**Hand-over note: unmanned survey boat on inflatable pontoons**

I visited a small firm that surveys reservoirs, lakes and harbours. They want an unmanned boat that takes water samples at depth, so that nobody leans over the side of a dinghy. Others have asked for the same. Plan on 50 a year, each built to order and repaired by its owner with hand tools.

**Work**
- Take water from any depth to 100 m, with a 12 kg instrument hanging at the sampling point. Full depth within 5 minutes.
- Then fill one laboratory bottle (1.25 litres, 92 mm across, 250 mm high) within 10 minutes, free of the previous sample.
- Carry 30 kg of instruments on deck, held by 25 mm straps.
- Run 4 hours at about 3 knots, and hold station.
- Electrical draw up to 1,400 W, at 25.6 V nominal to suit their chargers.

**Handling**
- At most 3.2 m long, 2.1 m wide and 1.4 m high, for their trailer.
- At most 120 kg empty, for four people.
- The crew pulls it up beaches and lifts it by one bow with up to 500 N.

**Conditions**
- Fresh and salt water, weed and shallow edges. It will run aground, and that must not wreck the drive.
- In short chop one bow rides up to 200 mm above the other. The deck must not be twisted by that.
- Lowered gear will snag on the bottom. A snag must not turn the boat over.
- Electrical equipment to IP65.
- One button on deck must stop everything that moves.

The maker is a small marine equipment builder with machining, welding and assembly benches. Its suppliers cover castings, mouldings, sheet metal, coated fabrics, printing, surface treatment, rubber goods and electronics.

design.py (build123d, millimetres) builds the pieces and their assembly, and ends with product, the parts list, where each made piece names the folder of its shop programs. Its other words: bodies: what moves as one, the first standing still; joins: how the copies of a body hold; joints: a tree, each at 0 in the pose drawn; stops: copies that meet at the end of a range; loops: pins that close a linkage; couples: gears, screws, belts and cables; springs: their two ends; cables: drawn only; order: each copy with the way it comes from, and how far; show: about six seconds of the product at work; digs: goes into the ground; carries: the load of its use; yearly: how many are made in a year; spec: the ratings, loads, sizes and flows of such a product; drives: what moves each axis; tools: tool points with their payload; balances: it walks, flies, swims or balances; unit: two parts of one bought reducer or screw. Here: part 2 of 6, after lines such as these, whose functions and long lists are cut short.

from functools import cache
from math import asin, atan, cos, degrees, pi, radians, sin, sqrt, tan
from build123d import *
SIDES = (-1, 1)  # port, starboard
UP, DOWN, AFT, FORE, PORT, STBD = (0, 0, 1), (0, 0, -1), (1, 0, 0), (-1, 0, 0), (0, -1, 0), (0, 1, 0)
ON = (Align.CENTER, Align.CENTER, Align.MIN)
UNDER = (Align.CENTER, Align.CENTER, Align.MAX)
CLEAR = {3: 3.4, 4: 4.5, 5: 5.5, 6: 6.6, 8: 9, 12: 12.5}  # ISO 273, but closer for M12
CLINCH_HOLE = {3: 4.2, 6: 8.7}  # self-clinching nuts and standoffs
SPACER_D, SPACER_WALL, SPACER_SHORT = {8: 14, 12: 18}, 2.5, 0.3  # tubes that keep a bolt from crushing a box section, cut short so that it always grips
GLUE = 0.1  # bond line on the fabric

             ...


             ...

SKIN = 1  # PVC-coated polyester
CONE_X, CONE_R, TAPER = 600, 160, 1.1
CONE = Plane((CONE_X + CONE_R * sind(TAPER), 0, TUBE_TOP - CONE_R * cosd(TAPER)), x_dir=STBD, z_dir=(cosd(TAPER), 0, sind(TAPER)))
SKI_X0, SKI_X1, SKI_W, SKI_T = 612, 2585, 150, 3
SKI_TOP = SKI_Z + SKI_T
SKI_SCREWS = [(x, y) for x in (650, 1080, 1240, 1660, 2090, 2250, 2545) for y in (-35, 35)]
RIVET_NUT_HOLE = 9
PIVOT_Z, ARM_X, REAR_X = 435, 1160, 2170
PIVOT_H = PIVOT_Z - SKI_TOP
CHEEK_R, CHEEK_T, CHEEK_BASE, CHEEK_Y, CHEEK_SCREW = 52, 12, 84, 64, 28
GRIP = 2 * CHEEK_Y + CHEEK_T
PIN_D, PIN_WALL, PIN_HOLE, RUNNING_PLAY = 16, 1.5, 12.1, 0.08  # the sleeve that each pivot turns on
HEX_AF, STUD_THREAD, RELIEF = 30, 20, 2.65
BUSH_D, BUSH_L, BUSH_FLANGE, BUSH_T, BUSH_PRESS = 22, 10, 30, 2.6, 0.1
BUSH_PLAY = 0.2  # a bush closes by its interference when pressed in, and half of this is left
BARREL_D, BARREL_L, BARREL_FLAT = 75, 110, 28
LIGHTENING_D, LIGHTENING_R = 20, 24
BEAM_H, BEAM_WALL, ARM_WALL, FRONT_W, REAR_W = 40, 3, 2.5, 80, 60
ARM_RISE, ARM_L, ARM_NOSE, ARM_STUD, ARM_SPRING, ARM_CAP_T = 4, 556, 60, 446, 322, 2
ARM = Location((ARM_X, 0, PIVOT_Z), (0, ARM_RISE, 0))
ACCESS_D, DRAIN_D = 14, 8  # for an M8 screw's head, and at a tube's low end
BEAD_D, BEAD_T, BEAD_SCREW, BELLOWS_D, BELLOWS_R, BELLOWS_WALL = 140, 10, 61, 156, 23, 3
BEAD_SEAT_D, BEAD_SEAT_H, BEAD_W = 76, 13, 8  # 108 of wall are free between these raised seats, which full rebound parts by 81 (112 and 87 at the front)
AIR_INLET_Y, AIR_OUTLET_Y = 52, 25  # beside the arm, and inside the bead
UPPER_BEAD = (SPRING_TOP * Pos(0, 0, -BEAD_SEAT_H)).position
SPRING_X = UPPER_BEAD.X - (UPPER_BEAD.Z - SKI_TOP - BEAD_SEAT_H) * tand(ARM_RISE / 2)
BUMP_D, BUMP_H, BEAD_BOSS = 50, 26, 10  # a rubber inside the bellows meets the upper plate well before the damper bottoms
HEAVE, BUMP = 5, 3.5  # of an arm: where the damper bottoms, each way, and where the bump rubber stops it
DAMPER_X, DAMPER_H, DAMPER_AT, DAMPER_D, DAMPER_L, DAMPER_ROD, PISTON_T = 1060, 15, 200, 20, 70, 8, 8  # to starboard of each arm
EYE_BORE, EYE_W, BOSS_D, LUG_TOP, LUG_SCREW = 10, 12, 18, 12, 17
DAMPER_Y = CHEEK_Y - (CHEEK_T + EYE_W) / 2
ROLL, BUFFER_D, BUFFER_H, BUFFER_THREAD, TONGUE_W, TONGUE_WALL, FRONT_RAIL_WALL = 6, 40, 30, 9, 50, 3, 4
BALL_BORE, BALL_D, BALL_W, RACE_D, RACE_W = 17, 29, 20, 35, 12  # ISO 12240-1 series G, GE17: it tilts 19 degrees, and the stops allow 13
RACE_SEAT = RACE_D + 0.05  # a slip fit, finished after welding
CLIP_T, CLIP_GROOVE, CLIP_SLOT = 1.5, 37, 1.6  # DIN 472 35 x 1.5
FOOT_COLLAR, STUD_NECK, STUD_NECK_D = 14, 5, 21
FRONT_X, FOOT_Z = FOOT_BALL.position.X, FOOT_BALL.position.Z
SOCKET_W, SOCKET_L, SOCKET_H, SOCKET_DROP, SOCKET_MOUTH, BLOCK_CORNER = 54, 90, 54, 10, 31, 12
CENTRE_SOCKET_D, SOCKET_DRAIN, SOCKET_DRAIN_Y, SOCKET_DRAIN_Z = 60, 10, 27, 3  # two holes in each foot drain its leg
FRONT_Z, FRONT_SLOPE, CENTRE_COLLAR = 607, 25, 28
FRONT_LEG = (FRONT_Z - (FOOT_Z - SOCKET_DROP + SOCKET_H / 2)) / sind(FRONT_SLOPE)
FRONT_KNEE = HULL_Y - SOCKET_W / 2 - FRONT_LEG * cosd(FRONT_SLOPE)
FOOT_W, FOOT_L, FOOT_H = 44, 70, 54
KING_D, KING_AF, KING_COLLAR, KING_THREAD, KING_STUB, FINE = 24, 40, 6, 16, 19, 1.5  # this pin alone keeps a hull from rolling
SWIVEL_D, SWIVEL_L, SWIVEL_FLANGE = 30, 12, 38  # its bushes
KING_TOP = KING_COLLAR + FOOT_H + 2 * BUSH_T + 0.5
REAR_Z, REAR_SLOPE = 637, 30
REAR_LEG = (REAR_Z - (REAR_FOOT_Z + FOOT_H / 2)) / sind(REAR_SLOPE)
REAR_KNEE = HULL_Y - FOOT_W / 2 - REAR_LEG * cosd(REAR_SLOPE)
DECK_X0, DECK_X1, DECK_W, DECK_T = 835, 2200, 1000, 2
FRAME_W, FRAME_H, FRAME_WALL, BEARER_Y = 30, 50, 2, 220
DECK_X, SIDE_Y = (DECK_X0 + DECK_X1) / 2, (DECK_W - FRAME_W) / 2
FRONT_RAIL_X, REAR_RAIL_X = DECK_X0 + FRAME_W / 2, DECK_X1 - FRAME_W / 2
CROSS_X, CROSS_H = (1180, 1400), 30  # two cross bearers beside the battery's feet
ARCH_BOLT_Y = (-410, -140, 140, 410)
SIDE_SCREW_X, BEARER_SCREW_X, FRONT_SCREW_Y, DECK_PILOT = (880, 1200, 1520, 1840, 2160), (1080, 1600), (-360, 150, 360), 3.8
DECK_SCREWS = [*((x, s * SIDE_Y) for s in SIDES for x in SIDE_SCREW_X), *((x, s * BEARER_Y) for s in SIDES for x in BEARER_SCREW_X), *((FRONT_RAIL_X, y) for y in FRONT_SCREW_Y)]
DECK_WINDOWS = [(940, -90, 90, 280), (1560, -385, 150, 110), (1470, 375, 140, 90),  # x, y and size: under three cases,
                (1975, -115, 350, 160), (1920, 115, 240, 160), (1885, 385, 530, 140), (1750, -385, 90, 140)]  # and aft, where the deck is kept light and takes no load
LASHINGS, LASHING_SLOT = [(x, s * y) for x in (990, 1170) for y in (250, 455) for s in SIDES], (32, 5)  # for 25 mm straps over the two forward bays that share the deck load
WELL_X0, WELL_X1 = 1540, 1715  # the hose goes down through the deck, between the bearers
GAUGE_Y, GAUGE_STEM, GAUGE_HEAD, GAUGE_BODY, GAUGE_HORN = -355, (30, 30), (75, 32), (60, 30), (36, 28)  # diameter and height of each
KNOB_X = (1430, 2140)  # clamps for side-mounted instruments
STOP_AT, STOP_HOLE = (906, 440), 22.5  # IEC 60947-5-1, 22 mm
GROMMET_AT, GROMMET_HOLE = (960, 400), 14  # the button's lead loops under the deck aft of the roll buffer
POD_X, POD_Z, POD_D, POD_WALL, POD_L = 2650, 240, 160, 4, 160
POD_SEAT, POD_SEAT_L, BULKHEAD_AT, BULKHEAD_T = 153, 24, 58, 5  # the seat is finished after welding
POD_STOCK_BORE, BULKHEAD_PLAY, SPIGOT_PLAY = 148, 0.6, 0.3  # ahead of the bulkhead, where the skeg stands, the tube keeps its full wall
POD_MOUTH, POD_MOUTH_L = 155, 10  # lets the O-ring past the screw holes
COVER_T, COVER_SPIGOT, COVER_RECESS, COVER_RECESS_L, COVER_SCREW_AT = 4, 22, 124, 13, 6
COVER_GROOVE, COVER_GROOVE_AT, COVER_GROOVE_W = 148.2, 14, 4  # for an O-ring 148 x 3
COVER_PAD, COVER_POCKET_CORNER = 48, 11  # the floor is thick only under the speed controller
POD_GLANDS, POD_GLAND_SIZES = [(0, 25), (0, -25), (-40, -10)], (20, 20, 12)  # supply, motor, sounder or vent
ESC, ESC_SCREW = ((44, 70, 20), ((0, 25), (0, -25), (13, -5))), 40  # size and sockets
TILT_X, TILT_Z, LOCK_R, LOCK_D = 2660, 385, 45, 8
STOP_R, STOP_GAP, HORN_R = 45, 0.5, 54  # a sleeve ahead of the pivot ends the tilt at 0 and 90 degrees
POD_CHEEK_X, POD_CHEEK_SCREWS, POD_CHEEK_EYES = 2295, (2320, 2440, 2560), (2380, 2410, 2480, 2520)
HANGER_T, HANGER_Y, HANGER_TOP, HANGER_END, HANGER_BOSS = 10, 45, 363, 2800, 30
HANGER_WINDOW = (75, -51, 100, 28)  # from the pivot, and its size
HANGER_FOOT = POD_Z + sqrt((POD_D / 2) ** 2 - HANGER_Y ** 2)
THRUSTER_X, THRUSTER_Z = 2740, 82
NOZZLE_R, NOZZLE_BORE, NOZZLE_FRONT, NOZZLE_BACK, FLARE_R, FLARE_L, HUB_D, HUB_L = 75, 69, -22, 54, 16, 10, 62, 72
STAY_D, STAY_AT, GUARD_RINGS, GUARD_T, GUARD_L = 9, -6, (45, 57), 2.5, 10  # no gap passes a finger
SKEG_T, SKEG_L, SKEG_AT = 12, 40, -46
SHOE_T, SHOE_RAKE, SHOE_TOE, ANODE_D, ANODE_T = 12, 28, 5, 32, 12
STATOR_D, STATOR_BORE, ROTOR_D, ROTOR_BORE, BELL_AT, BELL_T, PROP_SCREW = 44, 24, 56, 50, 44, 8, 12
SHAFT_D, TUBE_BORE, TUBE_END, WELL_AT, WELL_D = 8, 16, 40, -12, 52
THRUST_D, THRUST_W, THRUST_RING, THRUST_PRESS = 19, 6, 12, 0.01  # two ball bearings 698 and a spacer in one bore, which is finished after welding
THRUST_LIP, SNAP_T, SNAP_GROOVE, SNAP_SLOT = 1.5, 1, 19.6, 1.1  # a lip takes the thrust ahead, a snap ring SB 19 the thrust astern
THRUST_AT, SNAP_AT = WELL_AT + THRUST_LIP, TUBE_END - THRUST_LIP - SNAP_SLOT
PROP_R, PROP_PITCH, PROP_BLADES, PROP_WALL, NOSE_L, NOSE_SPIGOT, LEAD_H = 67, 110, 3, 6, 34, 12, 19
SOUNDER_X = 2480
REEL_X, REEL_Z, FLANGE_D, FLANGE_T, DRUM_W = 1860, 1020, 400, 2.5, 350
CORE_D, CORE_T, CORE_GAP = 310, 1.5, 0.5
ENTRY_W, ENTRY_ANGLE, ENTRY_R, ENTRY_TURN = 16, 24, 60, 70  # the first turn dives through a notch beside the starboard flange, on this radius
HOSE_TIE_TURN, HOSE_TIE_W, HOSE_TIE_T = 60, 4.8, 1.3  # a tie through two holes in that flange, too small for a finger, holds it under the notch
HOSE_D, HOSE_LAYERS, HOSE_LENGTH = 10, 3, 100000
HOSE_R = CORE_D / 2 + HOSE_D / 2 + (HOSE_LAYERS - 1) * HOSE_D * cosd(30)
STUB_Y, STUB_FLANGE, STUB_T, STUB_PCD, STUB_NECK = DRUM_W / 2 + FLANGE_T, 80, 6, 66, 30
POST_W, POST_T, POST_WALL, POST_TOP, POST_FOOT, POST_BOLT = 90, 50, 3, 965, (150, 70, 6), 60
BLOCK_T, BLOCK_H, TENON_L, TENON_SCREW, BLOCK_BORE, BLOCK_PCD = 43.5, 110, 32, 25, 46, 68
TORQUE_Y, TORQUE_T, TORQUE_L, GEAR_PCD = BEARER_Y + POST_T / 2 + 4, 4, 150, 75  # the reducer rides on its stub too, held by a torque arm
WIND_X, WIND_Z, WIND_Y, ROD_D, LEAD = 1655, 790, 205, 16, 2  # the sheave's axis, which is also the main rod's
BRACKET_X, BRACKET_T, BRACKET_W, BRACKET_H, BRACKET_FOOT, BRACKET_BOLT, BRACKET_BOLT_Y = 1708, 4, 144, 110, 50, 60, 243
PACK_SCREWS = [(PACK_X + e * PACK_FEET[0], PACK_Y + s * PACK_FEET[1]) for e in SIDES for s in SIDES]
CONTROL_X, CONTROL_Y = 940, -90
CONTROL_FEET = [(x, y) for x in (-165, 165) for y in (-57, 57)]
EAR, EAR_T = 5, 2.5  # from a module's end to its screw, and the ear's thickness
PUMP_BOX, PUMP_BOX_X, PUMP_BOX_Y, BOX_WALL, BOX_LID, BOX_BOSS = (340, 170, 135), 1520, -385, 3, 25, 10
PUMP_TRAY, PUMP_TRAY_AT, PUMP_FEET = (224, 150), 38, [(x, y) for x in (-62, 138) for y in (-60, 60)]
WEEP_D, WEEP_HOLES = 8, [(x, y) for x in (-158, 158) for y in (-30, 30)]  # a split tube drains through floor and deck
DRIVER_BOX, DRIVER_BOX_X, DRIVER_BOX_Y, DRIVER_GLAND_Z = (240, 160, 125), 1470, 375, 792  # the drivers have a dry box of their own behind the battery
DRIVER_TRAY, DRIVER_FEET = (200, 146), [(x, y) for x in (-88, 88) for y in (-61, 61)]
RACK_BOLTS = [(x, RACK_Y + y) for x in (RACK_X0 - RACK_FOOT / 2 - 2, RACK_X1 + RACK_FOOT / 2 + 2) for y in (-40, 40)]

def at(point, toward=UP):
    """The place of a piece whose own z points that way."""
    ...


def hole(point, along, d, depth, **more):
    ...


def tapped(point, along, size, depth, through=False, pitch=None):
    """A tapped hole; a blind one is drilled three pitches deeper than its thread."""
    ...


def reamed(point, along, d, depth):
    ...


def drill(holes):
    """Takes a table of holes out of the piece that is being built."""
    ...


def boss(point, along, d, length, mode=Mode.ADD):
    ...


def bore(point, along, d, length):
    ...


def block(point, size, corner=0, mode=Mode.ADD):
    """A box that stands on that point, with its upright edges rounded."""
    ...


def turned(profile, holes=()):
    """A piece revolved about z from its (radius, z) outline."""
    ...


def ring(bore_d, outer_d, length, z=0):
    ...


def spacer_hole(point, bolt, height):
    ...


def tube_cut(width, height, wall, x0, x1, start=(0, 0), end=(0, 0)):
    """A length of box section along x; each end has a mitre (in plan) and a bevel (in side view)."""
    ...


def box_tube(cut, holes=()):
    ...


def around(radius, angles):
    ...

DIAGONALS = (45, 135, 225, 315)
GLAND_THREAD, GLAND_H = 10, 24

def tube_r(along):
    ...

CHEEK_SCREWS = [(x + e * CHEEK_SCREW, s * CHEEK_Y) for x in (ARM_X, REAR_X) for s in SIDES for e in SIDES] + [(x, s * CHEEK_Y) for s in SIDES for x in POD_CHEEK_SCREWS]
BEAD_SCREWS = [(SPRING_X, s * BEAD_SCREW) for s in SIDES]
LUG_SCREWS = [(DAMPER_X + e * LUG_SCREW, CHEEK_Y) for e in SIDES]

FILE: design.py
def make_ski():
    with BuildPart() as ski:
        with BuildSketch():
            with Locations(((SKI_X0 + SKI_X1) / 2, 0)):
                RectangleRounded(SKI_X1 - SKI_X0, SKI_W, 12)
            with Locations(*SKI_SCREWS, *CHEEK_SCREWS, *BEAD_SCREWS, *LUG_SCREWS):
                Circle(CLEAR[6] / 2, mode=Mode.SUBTRACT)
        extrude(amount=SKI_T)
    return ski.part


# ================================================================ suspension
CHEEK_HOLES = [hole((0, 0, CHEEK_T), DOWN, PIN_HOLE, CHEEK_T + 1), *(tapped((e * CHEEK_SCREW, -PIVOT_H, CHEEK_T / 2), (0, 1, 0), 6, 16) for e in SIDES)]


def make_pivot_cheek():
    with BuildPart() as cheek:
        with BuildSketch():
            with BuildLine():
                round_top = CenterArc((0, 0), CHEEK_R, -8, 196)
                Polyline(round_top @ 1, (-CHEEK_BASE / 2, -PIVOT_H), (CHEEK_BASE / 2, -PIVOT_H), round_top @ 0)
            make_face()
        extrude(amount=CHEEK_T)
        drill(CHEEK_HOLES)
    return cheek.part


def threaded_end(z, shoulder_r):
    """An M12 end for a washer and a lock nut, from a shoulder at z upward, with its relief."""
    return [(shoulder_r, z), (4.7, z), (4.7, z + RELIEF), (6, z + RELIEF), (6, z + STUD_THREAD - 1.2), (4.8, z + STUD_THREAD), (0, z + STUD_THREAD)]


HEX_R = HEX_AF / 2 / cosd(30)


def from_hexagon(profile, holes=(), flats=HEX_AF):
    body = turned(profile, holes)
    with BuildPart() as piece:
        with BuildSketch():
            RegularPolygon(flats / 2, 6, major_radius=False)
        extrude(amount=200, both=True)
        add(body, mode=Mode.INTERSECT)
    return piece.part


PIVOT_SLEEVE_L = 2 * CHEEK_Y - CHEEK_T


def make_pivot_sleeve():  # clamped between the cheeks by its bolt
    return ring(PIN_D - 2 * PIN_WALL, PIN_D - BUSH_PLAY, PIVOT_SLEEVE_L, -PIVOT_SLEEVE_L / 2)


def flanged_bush(bore_d, outer_d, length, flange_d, flange_t):
    """The outline of a bush whose flange lies on z = 0; what turns on it also keeps it in its seat."""
    r, outer = bore_d / 2, (outer_d + BUSH_PRESS) / 2
    return [(r, -length), (outer - 0.5, -length), (outer, 0.5 - length), (outer, 0), (flange_d / 2, 0), (flange_d / 2, flange_t), (r + 0.4, flange_t), (r, flange_t - 0.4)]


PIVOT_BUSH = flanged_bush(PIN_D, BUSH_D, BUSH_L, BUSH_FLANGE, BUSH_T)
SWIVEL_BUSH = flanged_bush(KING_D, SWIVEL_D, SWIVEL_L, SWIVEL_FLANGE, BUSH_T)


def make_pivot_bush():
    return turned(PIVOT_BUSH)


def make_swivel_bush():
    return turned(SWIVEL_BUSH)


BARREL_END = [(BUSH_D / 2, BARREL_L / 2 - 0.5), (BUSH_D / 2 + 0.5, BARREL_L / 2), (BARREL_D / 2 - 2, BARREL_L / 2), (BARREL_D / 2, BARREL_L / 2 - 2)]
BARREL_HOLES = [hole((x, y, BARREL_L / 2), DOWN, LIGHTENING_D, BARREL_L + 1) for x, y in around(LIGHTENING_R, (180, 240, 300, 360))]
SWIVEL_HOLE = [tapped((0, BARREL_FLAT, 0), (0, -1, 0), KING_THREAD, KING_STUB, through=True, pitch=FINE)]


@cache
def make_arm_barrel():
    blank = turned(BARREL_END + [(r, -z) for r, z in reversed(BARREL_END)], BARREL_HOLES)
    with BuildPart() as barrel:
        add(blank)
        with Locations((0, BARREL_FLAT, 0)):
            Box(BARREL_D, BARREL_D, BARREL_L, align=(Align.CENTER, Align.MIN, Align.CENTER), mode=Mode.SUBTRACT)
    return barrel.part


def make_swivel_barrel():
    plain = make_arm_barrel()
    with BuildPart() as barrel:
        add(plain)
        drill(SWIVEL_HOLE)
    return barrel.part


KING_R, KING_CORNER, STUB_R = (KING_D - BUSH_PLAY) / 2, KING_AF / 2 / cosd(30), KING_THREAD / 2
KING_PIN = [(0, -KING_STUB), (STUB_R - 1.2, -KING_STUB), (STUB_R, 1.2 - KING_STUB), (STUB_R, -RELIEF), (STUB_R - 1.2, -RELIEF), (STUB_R - 1.2, 0), (KING_CORNER + 0.5, 0),
            (KING_CORNER + 0.5, KING_COLLAR), (KING_R, KING_COLLAR), (KING_R, KING_TOP - 1), (KING_R - 1, KING_TOP), (0, KING_TOP)]
KING_HOLE = [tapped((0, 0, KING_TOP), DOWN, 12, 20)]


def make_swivel_cap():
    return turned([(8.7, 0), (13, 0), (12, 12), (9, 15), (0, 15), (0, 12), (8.7, 12)])


def make_king_pin():  # its hexagon collar bears on the barrel's flat
    return from_hexagon(KING_PIN, KING_HOLE, KING_AF)


ARM_TUBE = tube_cut(FRONT_W, BEAM_H, ARM_WALL, -ARM_L, -BARREL_FLAT, start=(0, -ARM_NOSE))
ARM_HOLES = [spacer_hole((-ARM_STUD, 0, BEAM_H / 2), 12, BEAM_H), hole((-ARM_SPRING, 0, BEAM_H / 2), DOWN, ACCESS_D, 5), hole((-ARM_SPRING, 0, -BEAM_H / 2), UP, CLEAR[8], 5),
             hole((-DAMPER_AT, FRONT_W / 2, 0), PORT, BOSS_D + 0.25, FRONT_W + 1), hole((-BARREL_FLAT - DRAIN_D - 2, 0, -BEAM_H / 2), UP, DRAIN_D, 5)]


def make_arm():
    return box_tube(ARM_TUBE, ARM_HOLES)


def make_arm_plug():
    """A blind grommet in the hole over the spring screw."""
    r = ACCESS_D / 2
    return turned([(0, -ARM_WALL - 2), (r - 0.5, -ARM_WALL - 2), (r + 1, -ARM_WALL), (r, -ARM_WALL), (r, 0), (r + 2, 0), (r + 1, 1.5), (0, 1.5)])


def make_arm_cap():
    with BuildPart() as cap:
        block((0, 0, 0), (BEAM_H / cosd(ARM_NOSE) - 2 * ARM_WALL, FRONT_W - ARM_WALL, ARM_CAP_T), 3)
    return cap.part


LOWER_BEAD_HOLES, UPPER_BEAD_HOLES = [((0, s * BEAD_SCREW, 0), 6, 8) for s in SIDES], [((0, 0, 0), 8, 16)]


def bead_plate(holes):
    with BuildPart() as plate:
        Cylinder(BEAD_D / 2, BEAD_T, align=ON)
        fillet(plate.edges().sort_by(Axis.Z)[-1], 3)
        Cylinder(BEAD_SEAT_D / 2, BEAD_SEAT_H, align=ON)
        for point, d, depth in holes:
            bore(point, UP, d, depth)
    return plate.part


def make_lower_bead_plate():
    return bead_plate(LOWER_BEAD_HOLES)


def make_upper_bead_plate():
    """With the tyre valve by which the ride height is set."""
    plain = bead_plate(UPPER_BEAD_HOLES)
    with BuildPart() as plate:
        add(plain)
        boss((0, 0, BEAD_T), UP, BUMP_D - 10, BEAD_BOSS)
        bore((0, 0, 0), UP, *UPPER_BEAD_HOLES[0][1:])
        boss((0, AIR_INLET_Y, 0), DOWN, 12, 5)
        boss((0, AIR_INLET_Y, 0), DOWN, 7.7, 24)  # 8V1
        bore((0, AIR_INLET_Y, BEAD_T / 2 + 2), DOWN, 4, BEAD_T)
        bore((0, AIR_INLET_Y, BEAD_T / 2), PORT, 3, AIR_INLET_Y - AIR_OUTLET_Y)
        bore((0, AIR_OUTLET_Y, BEAD_T / 2 - 2), UP, 4, BEAD_SEAT_H)
    return plate.part


BELLOWS_AT = Pos(SPRING_X, 0, SKI_TOP + BEAD_SEAT_H)


def make_bellows():
    """One deep convolution, as it stands between ski and arm."""
    rise = UPPER_BEAD - BELLOWS_AT.position
    equator, bead, r = Plane(rise / 2, z_dir=rise), BEAD_SEAT_D / 2 - BEAD_W, BELLOWS_D / 2
    with BuildPart() as bellows:
        with BuildSketch(Plane.XZ) as wall:
            Polygon((bead, 0), (r, 0), (r, rise.Z), (r - BELLOWS_WALL, rise.Z), (r - BELLOWS_WALL, BELLOWS_WALL), (bead, BELLOWS_WALL), align=None)
            for inset in (BELLOWS_WALL, 0):
                fillet(wall.vertices().sort_by_distance((r - inset, inset, 0))[0], BELLOWS_R - inset)
        revolve(axis=Axis.Z)
        split(bisect_by=equator, keep=Keep.BOTTOM)
        mirror(about=equator)
    return bellows.part


def make_bump_rubber():
    return turned([(0, 0), (BUMP_D / 2, 0), (BUMP_D / 2 - 6, BUMP_H), (0, BUMP_H)])


def damper_eyes(heave=0):
    """The lower eye and the upper, with the arm raised by that angle."""
    return Vector(DAMPER_X, DAMPER_Y, SKI_TOP + DAMPER_H), (ARM * Rot(0, heave, 0) * Pos(-DAMPER_AT, DAMPER_Y, 0)).position


DAMPER_SHORT, DAMPER_FITTED, DAMPER_LONG = ((upper - lower).length for lower, upper in map(damper_eyes, (-HEAVE, 0, HEAVE)))
DAMPER_GLAND = DAMPER_L - PISTON_T
PISTON_AT = DAMPER_GLAND - PISTON_T - (DAMPER_LONG - DAMPER_FITTED)


def damper_eye(z):
    boss((0.1 - EYE_W / 2, 0, z), AFT, DAMPER_D, EYE_W - 0.2)
    bore((-EYE_W / 2, 0, z), AFT, EYE_BORE + 0.05, EYE_W)


def make_damper_body():
    """From the upper eye down along z; the piston bottoms at both ends of its stroke, but in bump the rubber stops the arm first."""
    with BuildPart() as body:
        boss((0, 0, 0), UP, DAMPER_ROD, DAMPER_D)
        boss((0, 0, DAMPER_L), DOWN, DAMPER_D, DAMPER_L - 12)
        bore((0, 0, DAMPER_GLAND), DOWN, DAMPER_D - 4, PISTON_T + DAMPER_LONG - DAMPER_SHORT)
        bore((0, 0, DAMPER_GLAND), UP, DAMPER_ROD + 0.1, PISTON_T)
        damper_eye(0)
    return body.part


def make_damper_rod():
    with BuildPart() as rod:
        boss((0, 0, PISTON_AT), UP, DAMPER_D - 4.1, PISTON_T)
        boss((0, 0, PISTON_AT), UP, DAMPER_ROD, DAMPER_FITTED - PISTON_AT)
        damper_eye(DAMPER_FITTED)
    return rod.part


BOSS_L = FRONT_W / 2 + DAMPER_Y - EYE_W / 2
BOSS_HOLE = [tapped((0, 0, BOSS_L), DOWN, 8, 16)]


def make_damper_boss():  # welded into both walls of the arm
    return turned([(0, 0), (BOSS_D / 2, 0), (BOSS_D / 2, BOSS_L), (0, BOSS_L)], BOSS_HOLE)


LUG_HOLES = [tapped((0, 0, CHEEK_T), DOWN, 8, CHEEK_T, through=True), *(tapped((e * LUG_SCREW, -DAMPER_H, CHEEK_T / 2), (0, 1, 0), 6, 16) for e in SIDES)]


def make_damper_lug():
    with BuildPart() as lug:
        with BuildSketch() as side:
            with Locations((0, -DAMPER_H)):
                Rectangle(2 * (LUG_SCREW + 9), DAMPER_H + LUG_TOP, align=(Align.CENTER, Align.MIN))
            fillet(side.vertices().group_by(Axis.Y)[-1], 6)
        extrude(amount=CHEEK_T)
        drill(LUG_HOLES)
    return lug.part


ROLL_HORN = tube_cut(FRAME_W, FRAME_H, FRAME_WALL, FRONT_X - 10, FRONT_RAIL_X + BUFFER_D / 2, start=(0, -45))
ROLL_HORN_HOLES = [hole((FRONT_RAIL_X, 0, FRAME_H / 2), DOWN, CLEAR[8], 4), hole((FRONT_RAIL_X, 0, -FRAME_H / 2), UP, ACCESS_D, 4)]


def make_roll_horn():  # open at both ends, so it drains
    return box_tube(ROLL_HORN, ROLL_HORN_HOLES)


STUD_L = 13  # of the knobs and the gauge


def make_roll_buffer():
    return turned([(0, BUFFER_THREAD), (4, BUFFER_THREAD), (4, 0), (BUFFER_D / 2, 0), (BUFFER_D / 2, BUFFER_H), (0, BUFFER_H)])


def stud_profile(collar, shank_d=12):
    """The collar's underside is on z = 0, the threaded shank below it, the ball's seat above. A shank thicker than its thread is its own spacer."""
    top, r = collar + BALL_W - 0.5, (BALL_BORE - 0.02) / 2
    shank = [(q, -z) for q, z in threaded_end(BEAM_H - (SPACER_SHORT if shank_d > 12 else 0), shank_d / 2)]
    return [*reversed(shank), (shank_d / 2, 0), (HEX_R + 0.5, 0), (HEX_R + 0.5, collar - STUD_NECK - 2), (STUD_NECK_D / 2, collar - STUD_NECK), (STUD_NECK_D / 2, collar), (r, collar), (r, top - 0.5), (r - 0.5, top), (0, top)]


def stud_hole(collar):
    return [tapped((0, 0, collar + BALL_W - 0.5), DOWN, 8, 18)]


def make_foot_stud():
    return from_hexagon(stud_profile(FOOT_COLLAR), stud_hole(FOOT_COLLAR))


def make_centre_stud():
    """It bears in both walls of the beam, which a loaded horn twists against it."""
    return from_hexagon(stud_profile(CENTRE_COLLAR, SPACER_D[12]), stud_hole(CENTRE_COLLAR))


def make_ball():
    with BuildPart() as ball:
        Sphere(BALL_D / 2)
        Cylinder(BALL_D, BALL_W, mode=Mode.INTERSECT)
        Cylinder(BALL_BORE / 2, BALL_W, mode=Mode.SUBTRACT)
    return ball.part


def make_ball_race():
    with BuildPart() as race:
        Cylinder(RACE_D / 2, RACE_W)
        Sphere(BALL_D / 2 + 0.03, mode=Mode.SUBTRACT)
    return race.part


def make_circlip(bore_d, groove_d, thickness):
    with BuildPart() as clip:
        add(ring(bore_d, groove_d, thickness))
        Box(groove_d, groove_d / 5, 2 * thickness, align=(Align.MIN, Align.CENTER, Align.CENTER), mode=Mode.SUBTRACT)
    return clip.part


def weld_block(width, length, z0, height):
    """The weld face looks to -x; the far corners are round."""
    with BuildPart() as body:
        with BuildSketch(Plane.XY.offset(z0)) as plan:
            Rectangle(width, length)
            fillet(plan.vertices().group_by(Axis.X)[-1], BLOCK_CORNER)
        extrude(amount=height)
    return body.part


def with_race_seat(body, holes=()):
    """The seat and its circlip groove are cut after welding."""
    with BuildPart() as socket:
        add(body)
        bore((0, 0, -SOCKET_DROP), UP, SOCKET_MOUTH, SOCKET_H)
        bore((0, 0, RACE_W / 2), DOWN, RACE_SEAT, SOCKET_H)
        bore((0, 0, -RACE_W / 2), DOWN, CLIP_GROOVE, CLIP_SLOT)
        with Locations((0, 0, -SOCKET_DROP)):
            Cone(RACE_SEAT / 2 + 0.5, RACE_SEAT / 2, 0.5, align=ON, mode=Mode.SUBTRACT)
        drill(holes)
    return socket.part


SOCKET_HOLES = [hole((SOCKET_W / 2, s * SOCKET_DRAIN_Y, SOCKET_DRAIN_Z), FORE, SOCKET_DRAIN, SOCKET_W + 1) for s in SIDES]


def make_ball_socket():
    return with_race_seat(weld_block(SOCKET_W, SOCKET_L, -SOCKET_DROP, SOCKET_H), SOCKET_HOLES)


def make_centre_socket():
    r = CENTRE_SOCKET_D / 2
    with BuildPart() as body:
        with BuildSketch(Plane.XY.offset(-SOCKET_DROP)):
            with BuildLine():
                CenterArc((0, 0), r, -90, 180)
                Polyline((0, r), (-SOCKET_W / 2, r), (-SOCKET_W / 2, -r), (0, -r))
            make_face()
        extrude(amount=SOCKET_H)
    return with_race_seat(body.part)


def make_rear_foot():
    body = weld_block(FOOT_W, FOOT_L, 0, FOOT_H)
    with BuildPart() as foot:
        add(body)
        bore((0, 0, 0), UP, SWIVEL_D, FOOT_H)
        with Locations(at((0, 0, 0)), at((0, 0, FOOT_H), DOWN)):
            Cone(SWIVEL_D / 2 + 0.5, SWIVEL_D / 2, 0.5, align=ON, mode=Mode.SUBTRACT)
    return foot.part


def beam_cut(width, knee, slope):
    return tube_cut(width, BEAM_H, BEAM_WALL, -knee, knee, (0, -slope / 2), (0, slope / 2))


def leg_cut(width, wall, length, slope):
    return tube_cut(width, BEAM_H, wall, 0, length, (0, -slope / 2), (0, -slope))


FRONT_BEAM, FRONT_LEG_CUT = beam_cut(FRONT_W, FRONT_KNEE, FRONT_SLOPE), leg_cut(FRONT_W, ARM_WALL, FRONT_LEG, FRONT_SLOPE)
REAR_BEAM, REAR_LEG_CUT = beam_cut(REAR_W, REAR_KNEE, REAR_SLOPE), leg_cut(REAR_W, BEAM_WALL, REAR_LEG, REAR_SLOPE)
FRONT_BEAM_HOLES = [spacer_hole((0, 0, BEAM_H / 2), 12, BEAM_H)]
FRONT_LEG_HOLES = [hole((FRONT_LEG - 45, 0, BEAM_H / 2), DOWN, 20, BEAM_H + 1)]  # vent and drain
REAR_BEAM_HOLES = [spacer_hole((y, REAR_X - REAR_RAIL_X, BEAM_H / 2), 8, BEAM_H) for y in ARCH_BOLT_Y] + [hole((GAUGE_Y, 0, -BEAM_H / 2), UP, RIVET_NUT_HOLE, 5)]
REAR_LEG_HOLES = [hole((REAR_LEG - 25, 0, -BEAM_H / 2), UP, 6, 5)]  # vent and drain


def make_front_beam():
    return box_tube(FRONT_BEAM, FRONT_BEAM_HOLES)


def make_front_leg():
    return box_tube(FRONT_LEG_CUT, FRONT_LEG_HOLES)


def make_rear_beam():
    return box_tube(REAR_BEAM, REAR_BEAM_HOLES)


def make_rear_leg():
    return box_tube(REAR_LEG_CUT, REAR_LEG_HOLES)


# ================================================================ deck
def frame_cut(x0, x1, outside=0, wall=FRAME_WALL):
    """Square ends, or mitres that are longest on the side of y that is outside."""
    return tube_cut(FRAME_W, FRAME_H, wall, x0, x1, (-45 * outside, 0), (45 * outside, 0))


def pilots(places):
    return [hole((x, 0, FRAME_H / 2), DOWN, DECK_PILOT, 6) for x in places]


def bolt_holes(places):
    return [spacer_hole((x, 0, FRAME_H / 2), 8, FRAME_H) for x in places]


def side_rail_holes(side):
    return pilots(SIDE_SCREW_X) + [hole((x, side * FRAME_W / 2, 0), (0, -side, 0), RIVET_NUT_HOLE, 4) for x in KNOB_X]


FRONT_RAIL, REAR_RAIL = frame_cut(-SIDE_Y, SIDE_Y, 1, FRONT_RAIL_WALL), frame_cut(-SIDE_Y, SIDE_Y, -1)
BEARER, TONGUE = frame_cut(DECK_X0 + FRAME_W, DECK_X1 - FRAME_W), tube_cut(TONGUE_W, FRAME_H, TONGUE_WALL, FRONT_X + SOCKET_W / 2, DECK_X0)
CROSS_BEARER, CROSS_BEARER_HOLES = tube_cut(FRAME_W, CROSS_H, FRAME_WALL, FRAME_W / 2 - BEARER_Y, BEARER_Y - FRAME_W / 2), [hole((0, 0, -CROSS_H / 2), UP, 6, 4)]  # with its vent
FRONT_RAIL_HOLES, REAR_RAIL_HOLES = pilots(FRONT_SCREW_Y), bolt_holes(ARCH_BOLT_Y)
POST_BOLT_X = [REEL_X + e * POST_BOLT for e in SIDES]
BEARER_HOLES = pilots(BEARER_SCREW_X) + bolt_holes(POST_BOLT_X)
TONGUE_HOLES = [hole((DECK_X0 - 45, 0, -FRAME_H / 2), UP, 6, 4)]  # vent


def side_rail_cut(side):
    return frame_cut(FRONT_RAIL_X, REAR_RAIL_X, side)


def make_side_rail(side):
    return box_tube(side_rail_cut(side), side_rail_holes(side))


def make_front_rail():
    return box_tube(FRONT_RAIL, FRONT_RAIL_HOLES)


def make_rear_rail():
    return box_tube(REAR_RAIL, REAR_RAIL_HOLES)


def make_bearer():
    return box_tube(BEARER, BEARER_HOLES)


def make_cross_bearer():
    return box_tube(CROSS_BEARER, CROSS_BEARER_HOLES)


def make_tongue():
    return box_tube(TONGUE, TONGUE_HOLES)


POST_BOLTS = [(x, s * BEARER_Y) for s in SIDES for x in POST_BOLT_X]
BRACKET_BOLTS = [(BRACKET_X + e * BRACKET_BOLT, s * BRACKET_BOLT_Y) for s in SIDES for e in SIDES]
CONTROL_SCREWS = [(CONTROL_X - y, CONTROL_Y + x) for x, y in CONTROL_FEET]
PUMP_SCREWS = [(PUMP_BOX_X + x, PUMP_BOX_Y + y) for x, y in PUMP_FEET]
DRIVER_SCREWS = [(DRIVER_BOX_X + x, DRIVER_BOX_Y + y) for x, y in DRIVER_FEET]
CASE_SCREWS = CONTROL_SCREWS + PUMP_SCREWS + DRIVER_SCREWS


def make_deck_plate():
    with BuildPart() as plate:
        with BuildSketch():
            with Locations((DECK_X, 0)):
                RectangleRounded(DECK_X1 - DECK_X0, DECK_W, 5)
            for d, places in ((CLEAR[5], DECK_SCREWS), (CLEAR[6], PACK_SCREWS + CASE_SCREWS), (CLINCH_HOLE[6], BRACKET_BOLTS + RACK_BOLTS), (2 * WEEP_D, [(PUMP_BOX_X + x, PUMP_BOX_Y + y) for x, y in WEEP_HOLES]),
                              (CLEAR[8], POST_BOLTS + [(REAR_RAIL_X, y) for y in ARCH_BOLT_Y]), (STOP_HOLE, [STOP_AT]), (GROMMET_HOLE, [GROMMET_AT])):
                with Locations(*places):
                    Circle(d / 2, mode=Mode.SUBTRACT)
            for x, y, length, width in DECK_WINDOWS:
                with Locations((x, y)):
                    RectangleRounded(length, width, 20, mode=Mode.SUBTRACT)
            with Locations(*LASHINGS):
                SlotOverall(*LASHING_SLOT, mode=Mode.SUBTRACT)
            with Locations(((WELL_X0 + WELL_X1) / 2, 0)):
                RectangleRounded(WELL_X1 - WELL_X0, 2 * WIND_Y, 15, mode=Mode.SUBTRACT)
        extrude(amount=DECK_T)
    return plate.part


def make_grommet():
    r, lip = GROMMET_HOLE / 2, GROMMET_HOLE / 2 + 1.5
    return turned([(3.2, -2), (r - 0.5, -2), (r + 1, 0), (r, 0), (r, DECK_T), (lip, DECK_T), (lip, DECK_T + 2), (3.2, DECK_T + 2)])


def make_knob():
    with BuildPart() as knob:
        add(turned([(3, 0), (9, 0), (9, 6), (20, 11), (20, 20), (17, 23), (7, 23), (7, 20), (3, 20)]))
        for x, y in around(24, range(0, 360, 60)):
            bore((x, y, 0), UP, 14, 24)
    return knob.part


def make_knob_stud():
    return turned([(0, -STUD_L), (3, -STUD_L), (3, 20), (7, 20), (7, 22), (5, 23), (0, 23)])

def make_stop_button():
    """Latching mushroom, sealed contact block under the deck."""
    with BuildPart() as button:
        add(turned([(0, -42), (11, -42), (11, 0), (15, 0), (15, 12), (9, 14), (9, 24), (20, 26), (20, 34), (14, 40), (0, 42)]))
    return button.part


def make_stop_nut():
    return ring(22, 30, 6)


def make_gauge_head():
    """The freeboard gauge hangs by its stud from z = 0."""
    (stem, stem_h), (d, height) = GAUGE_STEM, GAUGE_HEAD
    return turned([(0, STUD_L), (3, STUD_L), (3, 0), (stem / 2, 0), (stem / 2, -stem_h), (d / 2 - 3, -stem_h), (d / 2, -stem_h - 3), (d / 2, 8 - stem_h - height), (GAUGE_BODY[0] / 2, -stem_h - height), (0, -stem_h - height)])


def hanging(d, height, corner):
    with BuildPart() as piece:
        Cylinder(d / 2, height, align=UNDER)
        fillet(piece.edges().sort_by(Axis.Z)[0], corner)
    return piece.part


def make_gauge_body():
    return hanging(*GAUGE_BODY, 6)


def make_gauge_horn():
    return hanging(*GAUGE_HORN, 12)


# ================================================================ pods
def radial(radius, z, angles):
    """Places on a cylinder, each with the way in."""
    return [((radius * x, radius * y, z), (-x, -y, 0)) for x, y in around(1, angles)]


POD_TUBE = [(POD_STOCK_BORE / 2, 0), (POD_D / 2, 0), (POD_D / 2, POD_L), (POD_MOUTH / 2 + 0.5, POD_L), (POD_MOUTH / 2, POD_L - 0.5),
            (POD_MOUTH / 2, POD_L - POD_MOUTH_L - 0.5), (POD_SEAT / 2, POD_L - POD_MOUTH_L - 3.5), (POD_SEAT / 2, POD_L - POD_SEAT_L), (POD_D / 2 - POD_WALL, POD_L - POD_SEAT_L),
            (POD_D / 2 - POD_WALL, BULKHEAD_AT), (POD_STOCK_BORE / 2, BULKHEAD_AT)]
POD_TUBE_HOLES = [hole(*place, CLEAR[4], 6) for place in radial(POD_D / 2, POD_L - COVER_SCREW_AT, DIAGONALS)]


def make_pod_tube():
    return turned(POD_TUBE, POD_TUBE_HOLES)


BULKHEAD_HOLES = [tapped((x, y, 0), UP, d, BULKHEAD_T, through=True, pitch=1.5) for (x, y), d in zip(POD_GLANDS, POD_GLAND_SIZES)]


def make_bulkhead():
    with BuildPart() as bulkhead:
        Cylinder((POD_D - BULKHEAD_PLAY) / 2 - POD_WALL, BULKHEAD_T, align=ON)
        drill(BULKHEAD_HOLES)
    return bulkhead.part


SPIGOT_R, LAND_R = (POD_SEAT - SPIGOT_PLAY) / 2, POD_MOUTH / 2 - SPIGOT_PLAY
COVER = [(0, COVER_T), (POD_D / 2 - 1.5, COVER_T), (POD_D / 2, COVER_T - 1.5), (POD_D / 2, 0), (LAND_R, 0), (LAND_R, -POD_MOUTH_L), (SPIGOT_R, -POD_MOUTH_L - 1), (SPIGOT_R, -COVER_GROOVE_AT),
         (COVER_GROOVE / 2, -COVER_GROOVE_AT), (COVER_GROOVE / 2, -COVER_GROOVE_AT - COVER_GROOVE_W), (SPIGOT_R, -COVER_GROOVE_AT - COVER_GROOVE_W), (SPIGOT_R, 1 - COVER_SPIGOT), (SPIGOT_R - 1, -COVER_SPIGOT),
         (COVER_RECESS / 2, -COVER_SPIGOT), (COVER_RECESS / 2, COVER_RECESS_L - COVER_SPIGOT), (0, COVER_RECESS_L - COVER_SPIGOT)]
COVER_HOLES = [tapped(*place, 4, 9) for place in radial(LAND_R, -COVER_SCREW_AT, DIAGONALS)] + [tapped((0, s * ESC_SCREW, COVER_RECESS_L - COVER_SPIGOT), UP, 4, 7) for s in SIDES]


def cover_pockets():
    with BuildSketch() as pockets:
        Circle(COVER_RECESS / 2 - 1)
        Rectangle(COVER_PAD, COVER_RECESS, mode=Mode.SUBTRACT)
        fillet([v for v in pockets.vertices() if abs(v.Y) > 1], COVER_POCKET_CORNER)
    return pockets.sketch


def make_pod_cover():
    """It is also the speed controller's heat sink."""
    blank, pockets = turned(COVER, COVER_HOLES), cover_pockets()
    with BuildPart() as cover:
        add(blank)
        extrude(pockets, -COVER_SPIGOT, mode=Mode.SUBTRACT)
    return cover.part


def ear_holes(size):
    return [(0, s * (size[1] / 2 + EAR)) for s in SIDES]


PLUG_H = 6


@cache
def make_module(size, sockets, screw=3, fins=0, plug=10):
    """A cased electronic unit with two screw ears and keyed sockets on top."""
    width, length, height = size
    with BuildPart() as module:
        block((0, 0, 0), (min(width, 24), length + 4 * EAR, EAR_T), 3)
        block((0, 0, 0), size, 3)
        for k in range(fins):
            for s in SIDES:
                block((s * width / 2, 0, 4 + 4 * k), (4, length - 8, 2), 0, Mode.SUBTRACT)
        for x, y in sockets:
            block((x, y, height), (plug, plug, PLUG_H), 1)
            block((x, y + plug / 2, height), (2, 2, PLUG_H))
        for x, y in ear_holes(size):
            bore((x, y, 0), UP, CLEAR[screw], EAR_T)
    return module.part


def make_vent_plug():
    with BuildPart() as plug:
        boss((0, 0, 0), DOWN, 12, GLAND_THREAD)
        with BuildSketch():
            RegularPolygon(8.5, 6, major_radius=False)
        extrude(amount=8)
    return plug.part


HANGER_HOLES = [reamed((0, 0, HANGER_T), DOWN, BUSH_D, HANGER_T), *(hole((x, y, HANGER_T), DOWN, LOCK_D + 0.2, HANGER_T + 1) for x, y in around(LOCK_R, (0, 270)))]  # locked down, locked up


def make_pod_hanger():
    """Two horns, a quarter turn apart, meet the stop sleeve."""
    foot, top, end, nose, horn = HANGER_FOOT - TILT_Z, HANGER_TOP - TILT_Z, HANGER_END - TILT_X, POD_X - TILT_X, (PIN_D - BUSH_PLAY) / 2 + STOP_GAP
    with BuildPart() as hanger:
        with BuildSketch() as side:
            Polygon((nose, foot), (end, foot), (end, top), (LOCK_R + 35, top), (horn + 12, HORN_R), (horn, HORN_R), (horn, HANGER_BOSS), (-14, HANGER_BOSS), (-HANGER_BOSS, 14),
                    (-HANGER_BOSS, -horn), (-HORN_R, -horn), (-HORN_R, -horn - 12), (nose, -58), align=None)
            fillet(side.vertices().filter_by_position(Axis.Y, foot + 1, HORN_R), 5)
            with Locations(HANGER_WINDOW[:2]):
                RectangleRounded(*HANGER_WINDOW[2:], 10, mode=Mode.SUBTRACT)
        extrude(amount=HANGER_T)
        drill(HANGER_HOLES)
    return hanger.part


POD_CHEEK_HOLES = [*(hole((x, 0, CHEEK_T), DOWN, d, CHEEK_T + 1) for x, d in ((-STOP_R, PIN_HOLE), (0, PIN_HOLE), (LOCK_R, LOCK_D + 0.2))),
                   *(tapped((x - TILT_X, SKI_TOP - TILT_Z, CHEEK_T / 2), (0, 1, 0), 6, 16) for x in POD_CHEEK_SCREWS)]


def make_pod_cheek():
    sole, toe, heel = SKI_TOP - TILT_Z, POD_CHEEK_X - TILT_X, SKI_X1 - TILT_X + 8
    with BuildPart() as cheek:
        with BuildSketch() as side:
            Polygon((toe, sole), (heel, sole), (-40, -HANGER_BOSS), (LOCK_R - 15, -HANGER_BOSS), (LOCK_R + 16, -12), (LOCK_R + 16, 12), (15, HANGER_BOSS + 2), (-25, HANGER_BOSS + 2), (-60, 12), (toe, 0), align=None)
            fillet([v for v in side.vertices() if abs(v.Y - sole) > 1], 14)
            with Locations(*[(x - TILT_X, sole + 15) for x in POD_CHEEK_EYES]):
                Circle(6, mode=Mode.SUBTRACT)
        extrude(amount=CHEEK_T)
        drill(POD_CHEEK_HOLES)
    return cheek.part


def make_lock_pin():
    """It shears at about 700 N on the shoe, and the pod kicks up."""
    return turned([(0, -GRIP - 8), (3, -GRIP - 8), (LOCK_D / 2 - 0.02, -GRIP - 6), (LOCK_D / 2 - 0.02, 0), (7, 0), (7, 12), (12, 16), (12, 22), (4, 22), (4, 26), (0, 26)])


SKEG_H = POD_Z - POD_D / 2 - THRUSTER_Z - HUB_D / 2


ANODE_AT = (SKEG_AT, (HUB_D + SKEG_H) / 2)
SKEG_HOLE = [tapped((*ANODE_AT, SKEG_T), DOWN, 6, SKEG_T, through=True)]  # left bare, so that the anode's screw makes contact


def make_skeg():
    with BuildPart() as skeg:
        block((*ANODE_AT, 0), (SKEG_L, SKEG_H, SKEG_T), 2)
        drill(SKEG_HOLE)
    return skeg.part


def make_anode():
    return turned([(CLEAR[6] / 2, 0), (ANODE_D / 2, 0), (ANODE_D / 2 - 3, ANODE_T), (5.5, ANODE_T), (5.5, ANODE_T / 2), (CLEAR[6] / 2, ANODE_T / 2)])


def make_shoe():
    """A raked fin under the motor: it grounds before the nozzle does, and the boat stands on it ashore."""
    root, sole, nose, heel = -HUB_D / 2, -THRUSTER_Z, 2 - HUB_L, SKEG_AT + SKEG_L / 2
    with BuildPart() as shoe:
        with BuildSketch() as side:
            Polygon((nose, root), (nose + SHOE_RAKE, sole), (0, sole), (0, sole + SHOE_TOE), (heel, sole + SHOE_TOE), (heel, root), align=None)
            fillet(side.vertices().sort_by_distance((nose, sole, 0))[0], 12)
            fillet(side.vertices().sort_by_distance((heel, sole + SHOE_TOE, 0))[0], 3)
        extrude(amount=SHOE_T)
    return shoe.part


# ================================================================ thrusters: z runs aft, y up
STATOR_SEAT, THRUST_SEAT = STATOR_BORE / 2 - 0.05, (THRUST_D - THRUST_PRESS) / 2
MOTOR_BASE = [(THRUST_SEAT + 0.4, TUBE_END), (STATOR_SEAT - 0.5, TUBE_END), (STATOR_SEAT, TUBE_END - 0.5), (STATOR_SEAT, 0), (HUB_D / 2, 0), (HUB_D / 2, -HUB_L),
              (WELL_D / 2 + 0.5, -HUB_L), (WELL_D / 2, 0.5 - HUB_L), (WELL_D / 2, WELL_AT), (TUBE_BORE / 2, WELL_AT), (TUBE_BORE / 2, THRUST_AT), (THRUST_SEAT, THRUST_AT),
              (THRUST_SEAT, SNAP_AT), (SNAP_GROOVE / 2, SNAP_AT), (SNAP_GROOVE / 2, SNAP_AT + SNAP_SLOT), (THRUST_SEAT, SNAP_AT + SNAP_SLOT), (THRUST_SEAT, TUBE_END - 0.4)]
NOSE_SCREWS = radial(HUB_D / 2, NOSE_SPIGOT / 2 - HUB_L, (0, 180))
MOTOR_BASE_HOLES = [hole((0, LEAD_H, 0), DOWN, 9, 1 - WELL_AT), *(tapped(*place, 4, 13) for place in radial(HUB_D / 2, STAY_AT, DIAGONALS)), *(hole(*place, CLEAR[3], 6) for place in NOSE_SCREWS)]


def make_motor_base():
    """The stator sits on its bearing tube."""
    return turned(MOTOR_BASE, MOTOR_BASE_HOLES)


BEARING_SPACER = (TUBE_BORE, THRUST_D - 0.2, SNAP_AT - THRUST_AT - 2 * THRUST_W)


def make_bearing_spacer():
    return ring(*BEARING_SPACER)


FLARE = FLARE_R - sqrt(FLARE_R ** 2 - FLARE_L ** 2)
NOZZLE = [(NOZZLE_BORE + FLARE, NOZZLE_FRONT), (NOZZLE_R - 1, NOZZLE_FRONT), (NOZZLE_R, NOZZLE_FRONT + 1), (NOZZLE_R, 2), (NOZZLE_BORE + 2, NOZZLE_BACK), (NOZZLE_BORE, NOZZLE_BACK), (NOZZLE_BORE, NOZZLE_FRONT + FLARE_L)]
NOZZLE_HOLES = [hole(*place, CLEAR[4], 7) for place in radial(NOZZLE_R, STAY_AT, DIAGONALS)]


def make_nozzle():
    with BuildPart() as nozzle:
        with BuildSketch(Plane.XZ):
            with BuildLine():
                Polyline(*NOZZLE)
                TangentArc(NOZZLE[-1], NOZZLE[0], tangent=(0, -1))
            make_face()
        revolve(axis=Axis.Z)
        drill(NOZZLE_HOLES)
    return nozzle.part


def make_guard():
    """Four stays carry the nozzle, and rings bar its inlet."""
    with BuildPart() as guard:
        for radius in (HUB_D / 2 + 0.15 + GUARD_T / 2, *GUARD_RINGS):
            add(ring(2 * radius - GUARD_T, 2 * radius + GUARD_T, GUARD_L, STAY_AT - GUARD_L / 2))
        for point, inward in radial(NOZZLE_BORE, STAY_AT, DIAGONALS):
            boss(point, inward, STAY_D, NOZZLE_BORE - HUB_D / 2 - 1)
            bore(point, inward, CLEAR[4], NOZZLE_BORE - HUB_D / 2 + 1)
        Cylinder(NOZZLE_BORE - 0.15, 2 * NOZZLE_BACK, mode=Mode.INTERSECT)
    return guard.part


def make_nose_cone():
    with BuildPart() as nose:
        with BuildSketch(Plane.XZ):
            Ellipse(HUB_D / 2, NOSE_L)
            Ellipse(HUB_D / 2 - 12, NOSE_L - 5, mode=Mode.SUBTRACT)
            Rectangle(HUB_D, NOSE_L + 1, align=(Align.MIN, Align.MAX), mode=Mode.INTERSECT)
        revolve(axis=Axis.Z)
        add(ring(HUB_D - 24, WELL_D - 0.6, NOSE_SPIGOT))
        with Locations((0, LEAD_H - 5.5, 0)):
            Box(11, HUB_D, 2 * NOSE_L + 2, align=(Align.CENTER, Align.MIN, Align.CENTER), mode=Mode.SUBTRACT)
        bore((-HUB_D / 2, 0, NOSE_SPIGOT / 2), AFT, 2.3, HUB_D)
    return nose.part


COLLAR_AT, JOURNAL_R = THRUST_AT - 0.2, SHAFT_D / 2 - 0.02  # end float; the rings and the rotor are bonded on
PROP_SHAFT = [(0, COLLAR_AT - 11), (2.3, COLLAR_AT - 11), (3, COLLAR_AT - 10.3), (3, COLLAR_AT - 1.6), (2.3, COLLAR_AT - 1.6), (2.3, COLLAR_AT), (JOURNAL_R, COLLAR_AT),
              (JOURNAL_R, BELL_AT + BELL_T - 0.4), (JOURNAL_R - 0.4, BELL_AT + BELL_T), (0, BELL_AT + BELL_T)]


def make_prop_shaft():
    return turned(PROP_SHAFT)


def make_thruster_stator():
    """Nine potted teeth."""
    with BuildPart() as stator:
        add(ring(STATOR_BORE, STATOR_D, TUBE_END - 1))
        for x, y in around(STATOR_D / 2, range(10, 370, 40)):
            bore((x, y, 4), UP, 3, TUBE_END)
    return stator.part


def make_thruster_rotor():
    """Stainless bell with twelve magnets; its boss bears on the aft bearing's inner ring."""
    with BuildPart() as rotor:
        add(turned([(ROTOR_BORE / 2, 2), (ROTOR_D / 2, 2), (ROTOR_D / 2, BELL_AT + BELL_T), (SHAFT_D / 2, BELL_AT + BELL_T), (SHAFT_D / 2, SNAP_AT), (THRUST_RING / 2, SNAP_AT), (THRUST_RING / 2, BELL_AT), (ROTOR_BORE / 2, BELL_AT)]))
        with BuildSketch(Plane.XY.offset(4)):
            with PolarLocations(STATOR_D / 2 + 2.2, 12):
                Rectangle(3.2, 9)
        extrude(amount=TUBE_END - 5)
        for s in SIDES:
            bore((s * PROP_SCREW, 0, BELL_AT), UP, 4, BELL_T)
    return rotor.part


PROP_SEAT = BELL_AT + BELL_T + PROP_WALL


@cache
def make_port_propeller():
    """Left-handed."""
    with BuildPart() as blade:
        for radius, chord, thick in ((HUB_D / 2 - 9, 38, 6), (48, 52, 4.5), (PROP_R + 1, 56, 2.6)):
            with BuildSketch(Plane.YZ.offset(radius)):
                with Locations((0, 28)):
                    Ellipse(chord / 2, thick / 2, rotation=-degrees(atan(PROP_PITCH / (2 * pi * radius))))
        loft()
        Cylinder(PROP_R, NOZZLE_BACK, align=ON, mode=Mode.INTERSECT)
    with BuildPart() as propeller:
        with BuildSketch(Plane.XZ):
            with BuildLine():
                Polyline((0, PROP_SEAT + 26), (0, 2), (HUB_D / 2, 2), (HUB_D / 2, PROP_SEAT - 4))
                Spline((HUB_D / 2, PROP_SEAT - 4), (0, PROP_SEAT + 26), tangents=((0, 1), (-1, 0.3)))
            make_face()
        revolve(axis=Axis.Z)
        with PolarLocations(0, PROP_BLADES):
            add(blade.part)
        bore((0, 0, BELL_AT + BELL_T), DOWN, ROTOR_D + 0.3, PROP_SEAT)
        for s in SIDES:
            bore((s * PROP_SCREW, 0, BELL_AT), UP, CLEAR[4], PROP_SEAT)
            bore((s * PROP_SCREW, 0, PROP_SEAT), UP, 8.5, 30)
    return propeller.part


def make_starboard_propeller():
    return mirror(make_port_propeller(), Plane.XZ)


SOUNDER_ALONG = SOUNDER_X - CONE_X
SOUNDER_SEAT = Plane(CONE.offset(SOUNDER_ALONG).origin - CONE.y_dir * (tube_r(SOUNDER_ALONG) + GLUE + SKIN), x_dir=(cosd(2 * TAPER), 0, sind(2 * TAPER)), z_dir=(sind(2 * TAPER), 0, -cosd(2 * TAPER)))


def make_sounder():
    seat = tube_r(SOUNDER_ALONG) + 4
    with BuildPart() as sounder:
        with BuildSketch(Plane.XY.offset(-6)):
            Ellipse(50, 24)
        extrude(amount=30)
        bore((-60, 0, -seat), AFT, 2 * (seat + GLUE), 120)
    return sounder.part


# ================================================================ reel
STUB_SCREWS, BLOCK_SCREWS, GEAR_SCREWS = (around(d / 2, DIAGONALS) for d in (STUB_PCD, BLOCK_PCD, GEAR_PCD))
FLANGE_HOLES = [hole((x, y, FLANGE_T), DOWN, CLINCH_HOLE[6], FLANGE_T + 1) for x, y in STUB_SCREWS]


def make_reel_flange():
    with BuildPart() as flange:
        with BuildSketch():
            Circle(FLANGE_D / 2)
            Circle(STUB_NECK / 2, mode=Mode.SUBTRACT)
        extrude(amount=FLANGE_T)
        drill(FLANGE_HOLES)
    return flange.part


def make_drive_flange():
    plain = make_reel_flange()
    with BuildPart() as flange:
        add(plain)
        for e in SIDES:
            x, y, _ = entry(HOSE_TIE_TURN).from_local_coords((e * (HOSE_D + HOSE_TIE_T) / 2, 0))
            bore((-x, y, 0), UP, CLEAR[5], FLANGE_T)
    return flange.part


def make_drum_core():
    """Rolled about y, its seam at the bottom and the hose's notch at the top."""
    with BuildPart() as core:
        with BuildSketch(Plane.XZ):
            Circle(CORE_D / 2)
            Circle(CORE_D / 2 - CORE_T, mode=Mode.SUBTRACT)
            Rectangle(CORE_GAP, CORE_D, align=(Align.CENTER, Align.MAX), mode=Mode.SUBTRACT)
        extrude(amount=DRUM_W / 2, both=True)
        with BuildSketch(Plane.XZ.offset(-DRUM_W / 2)):
            Polygon((0, 0), *around(CORE_D, (90 - ENTRY_ANGLE / 2, 90 + ENTRY_ANGLE / 2)), align=None)
        extrude(amount=ENTRY_W, mode=Mode.SUBTRACT)
    return core.part


def entry(turn):
    """On the hose's bend through the notch, so many degrees in from the first turn: z runs inward along the hose. In the coil's own frame."""
    start, angle = 90 - ENTRY_ANGLE / 2, 90 - ENTRY_ANGLE / 2 + turn
    centre = Vector(cosd(start), sind(start)) * ((CORE_D + HOSE_D) / 2 - ENTRY_R) + Vector(0, 0, (HOSE_D - DRUM_W) / 2)
    return Plane(centre + Vector(cosd(angle), sind(angle)) * ENTRY_R, x_dir=(cosd(angle), sind(angle), 0), z_dir=(-sind(angle), cosd(angle), 0))


def make_hose_coil():
    turns = DRUM_W // HOSE_D
    crests = [(k - (turns - 1) / 2) * HOSE_D for k in range(turns)]
    valley = HOSE_R + HOSE_D / 4
    with BuildPart() as coil:
        with BuildSketch(Plane.XZ):
            with BuildLine():
                for z in crests:
                    ThreePointArc((valley, z - HOSE_D / 2), (HOSE_R + HOSE_D / 2, z), (valley, z + HOSE_D / 2))
                Polyline((valley, DRUM_W / 2), (CORE_D / 2, DRUM_W / 2), (CORE_D / 2, -DRUM_W / 2), (valley, -DRUM_W / 2))
            make_face()
        revolve(axis=Axis.Z)
        with BuildSketch(entry(0)):
            Circle(HOSE_D / 2 - 0.1)
        revolve(axis=Axis(entry(0).origin - entry(0).x_dir * ENTRY_R, UP), revolution_arc=ENTRY_TURN)
    return coil.part
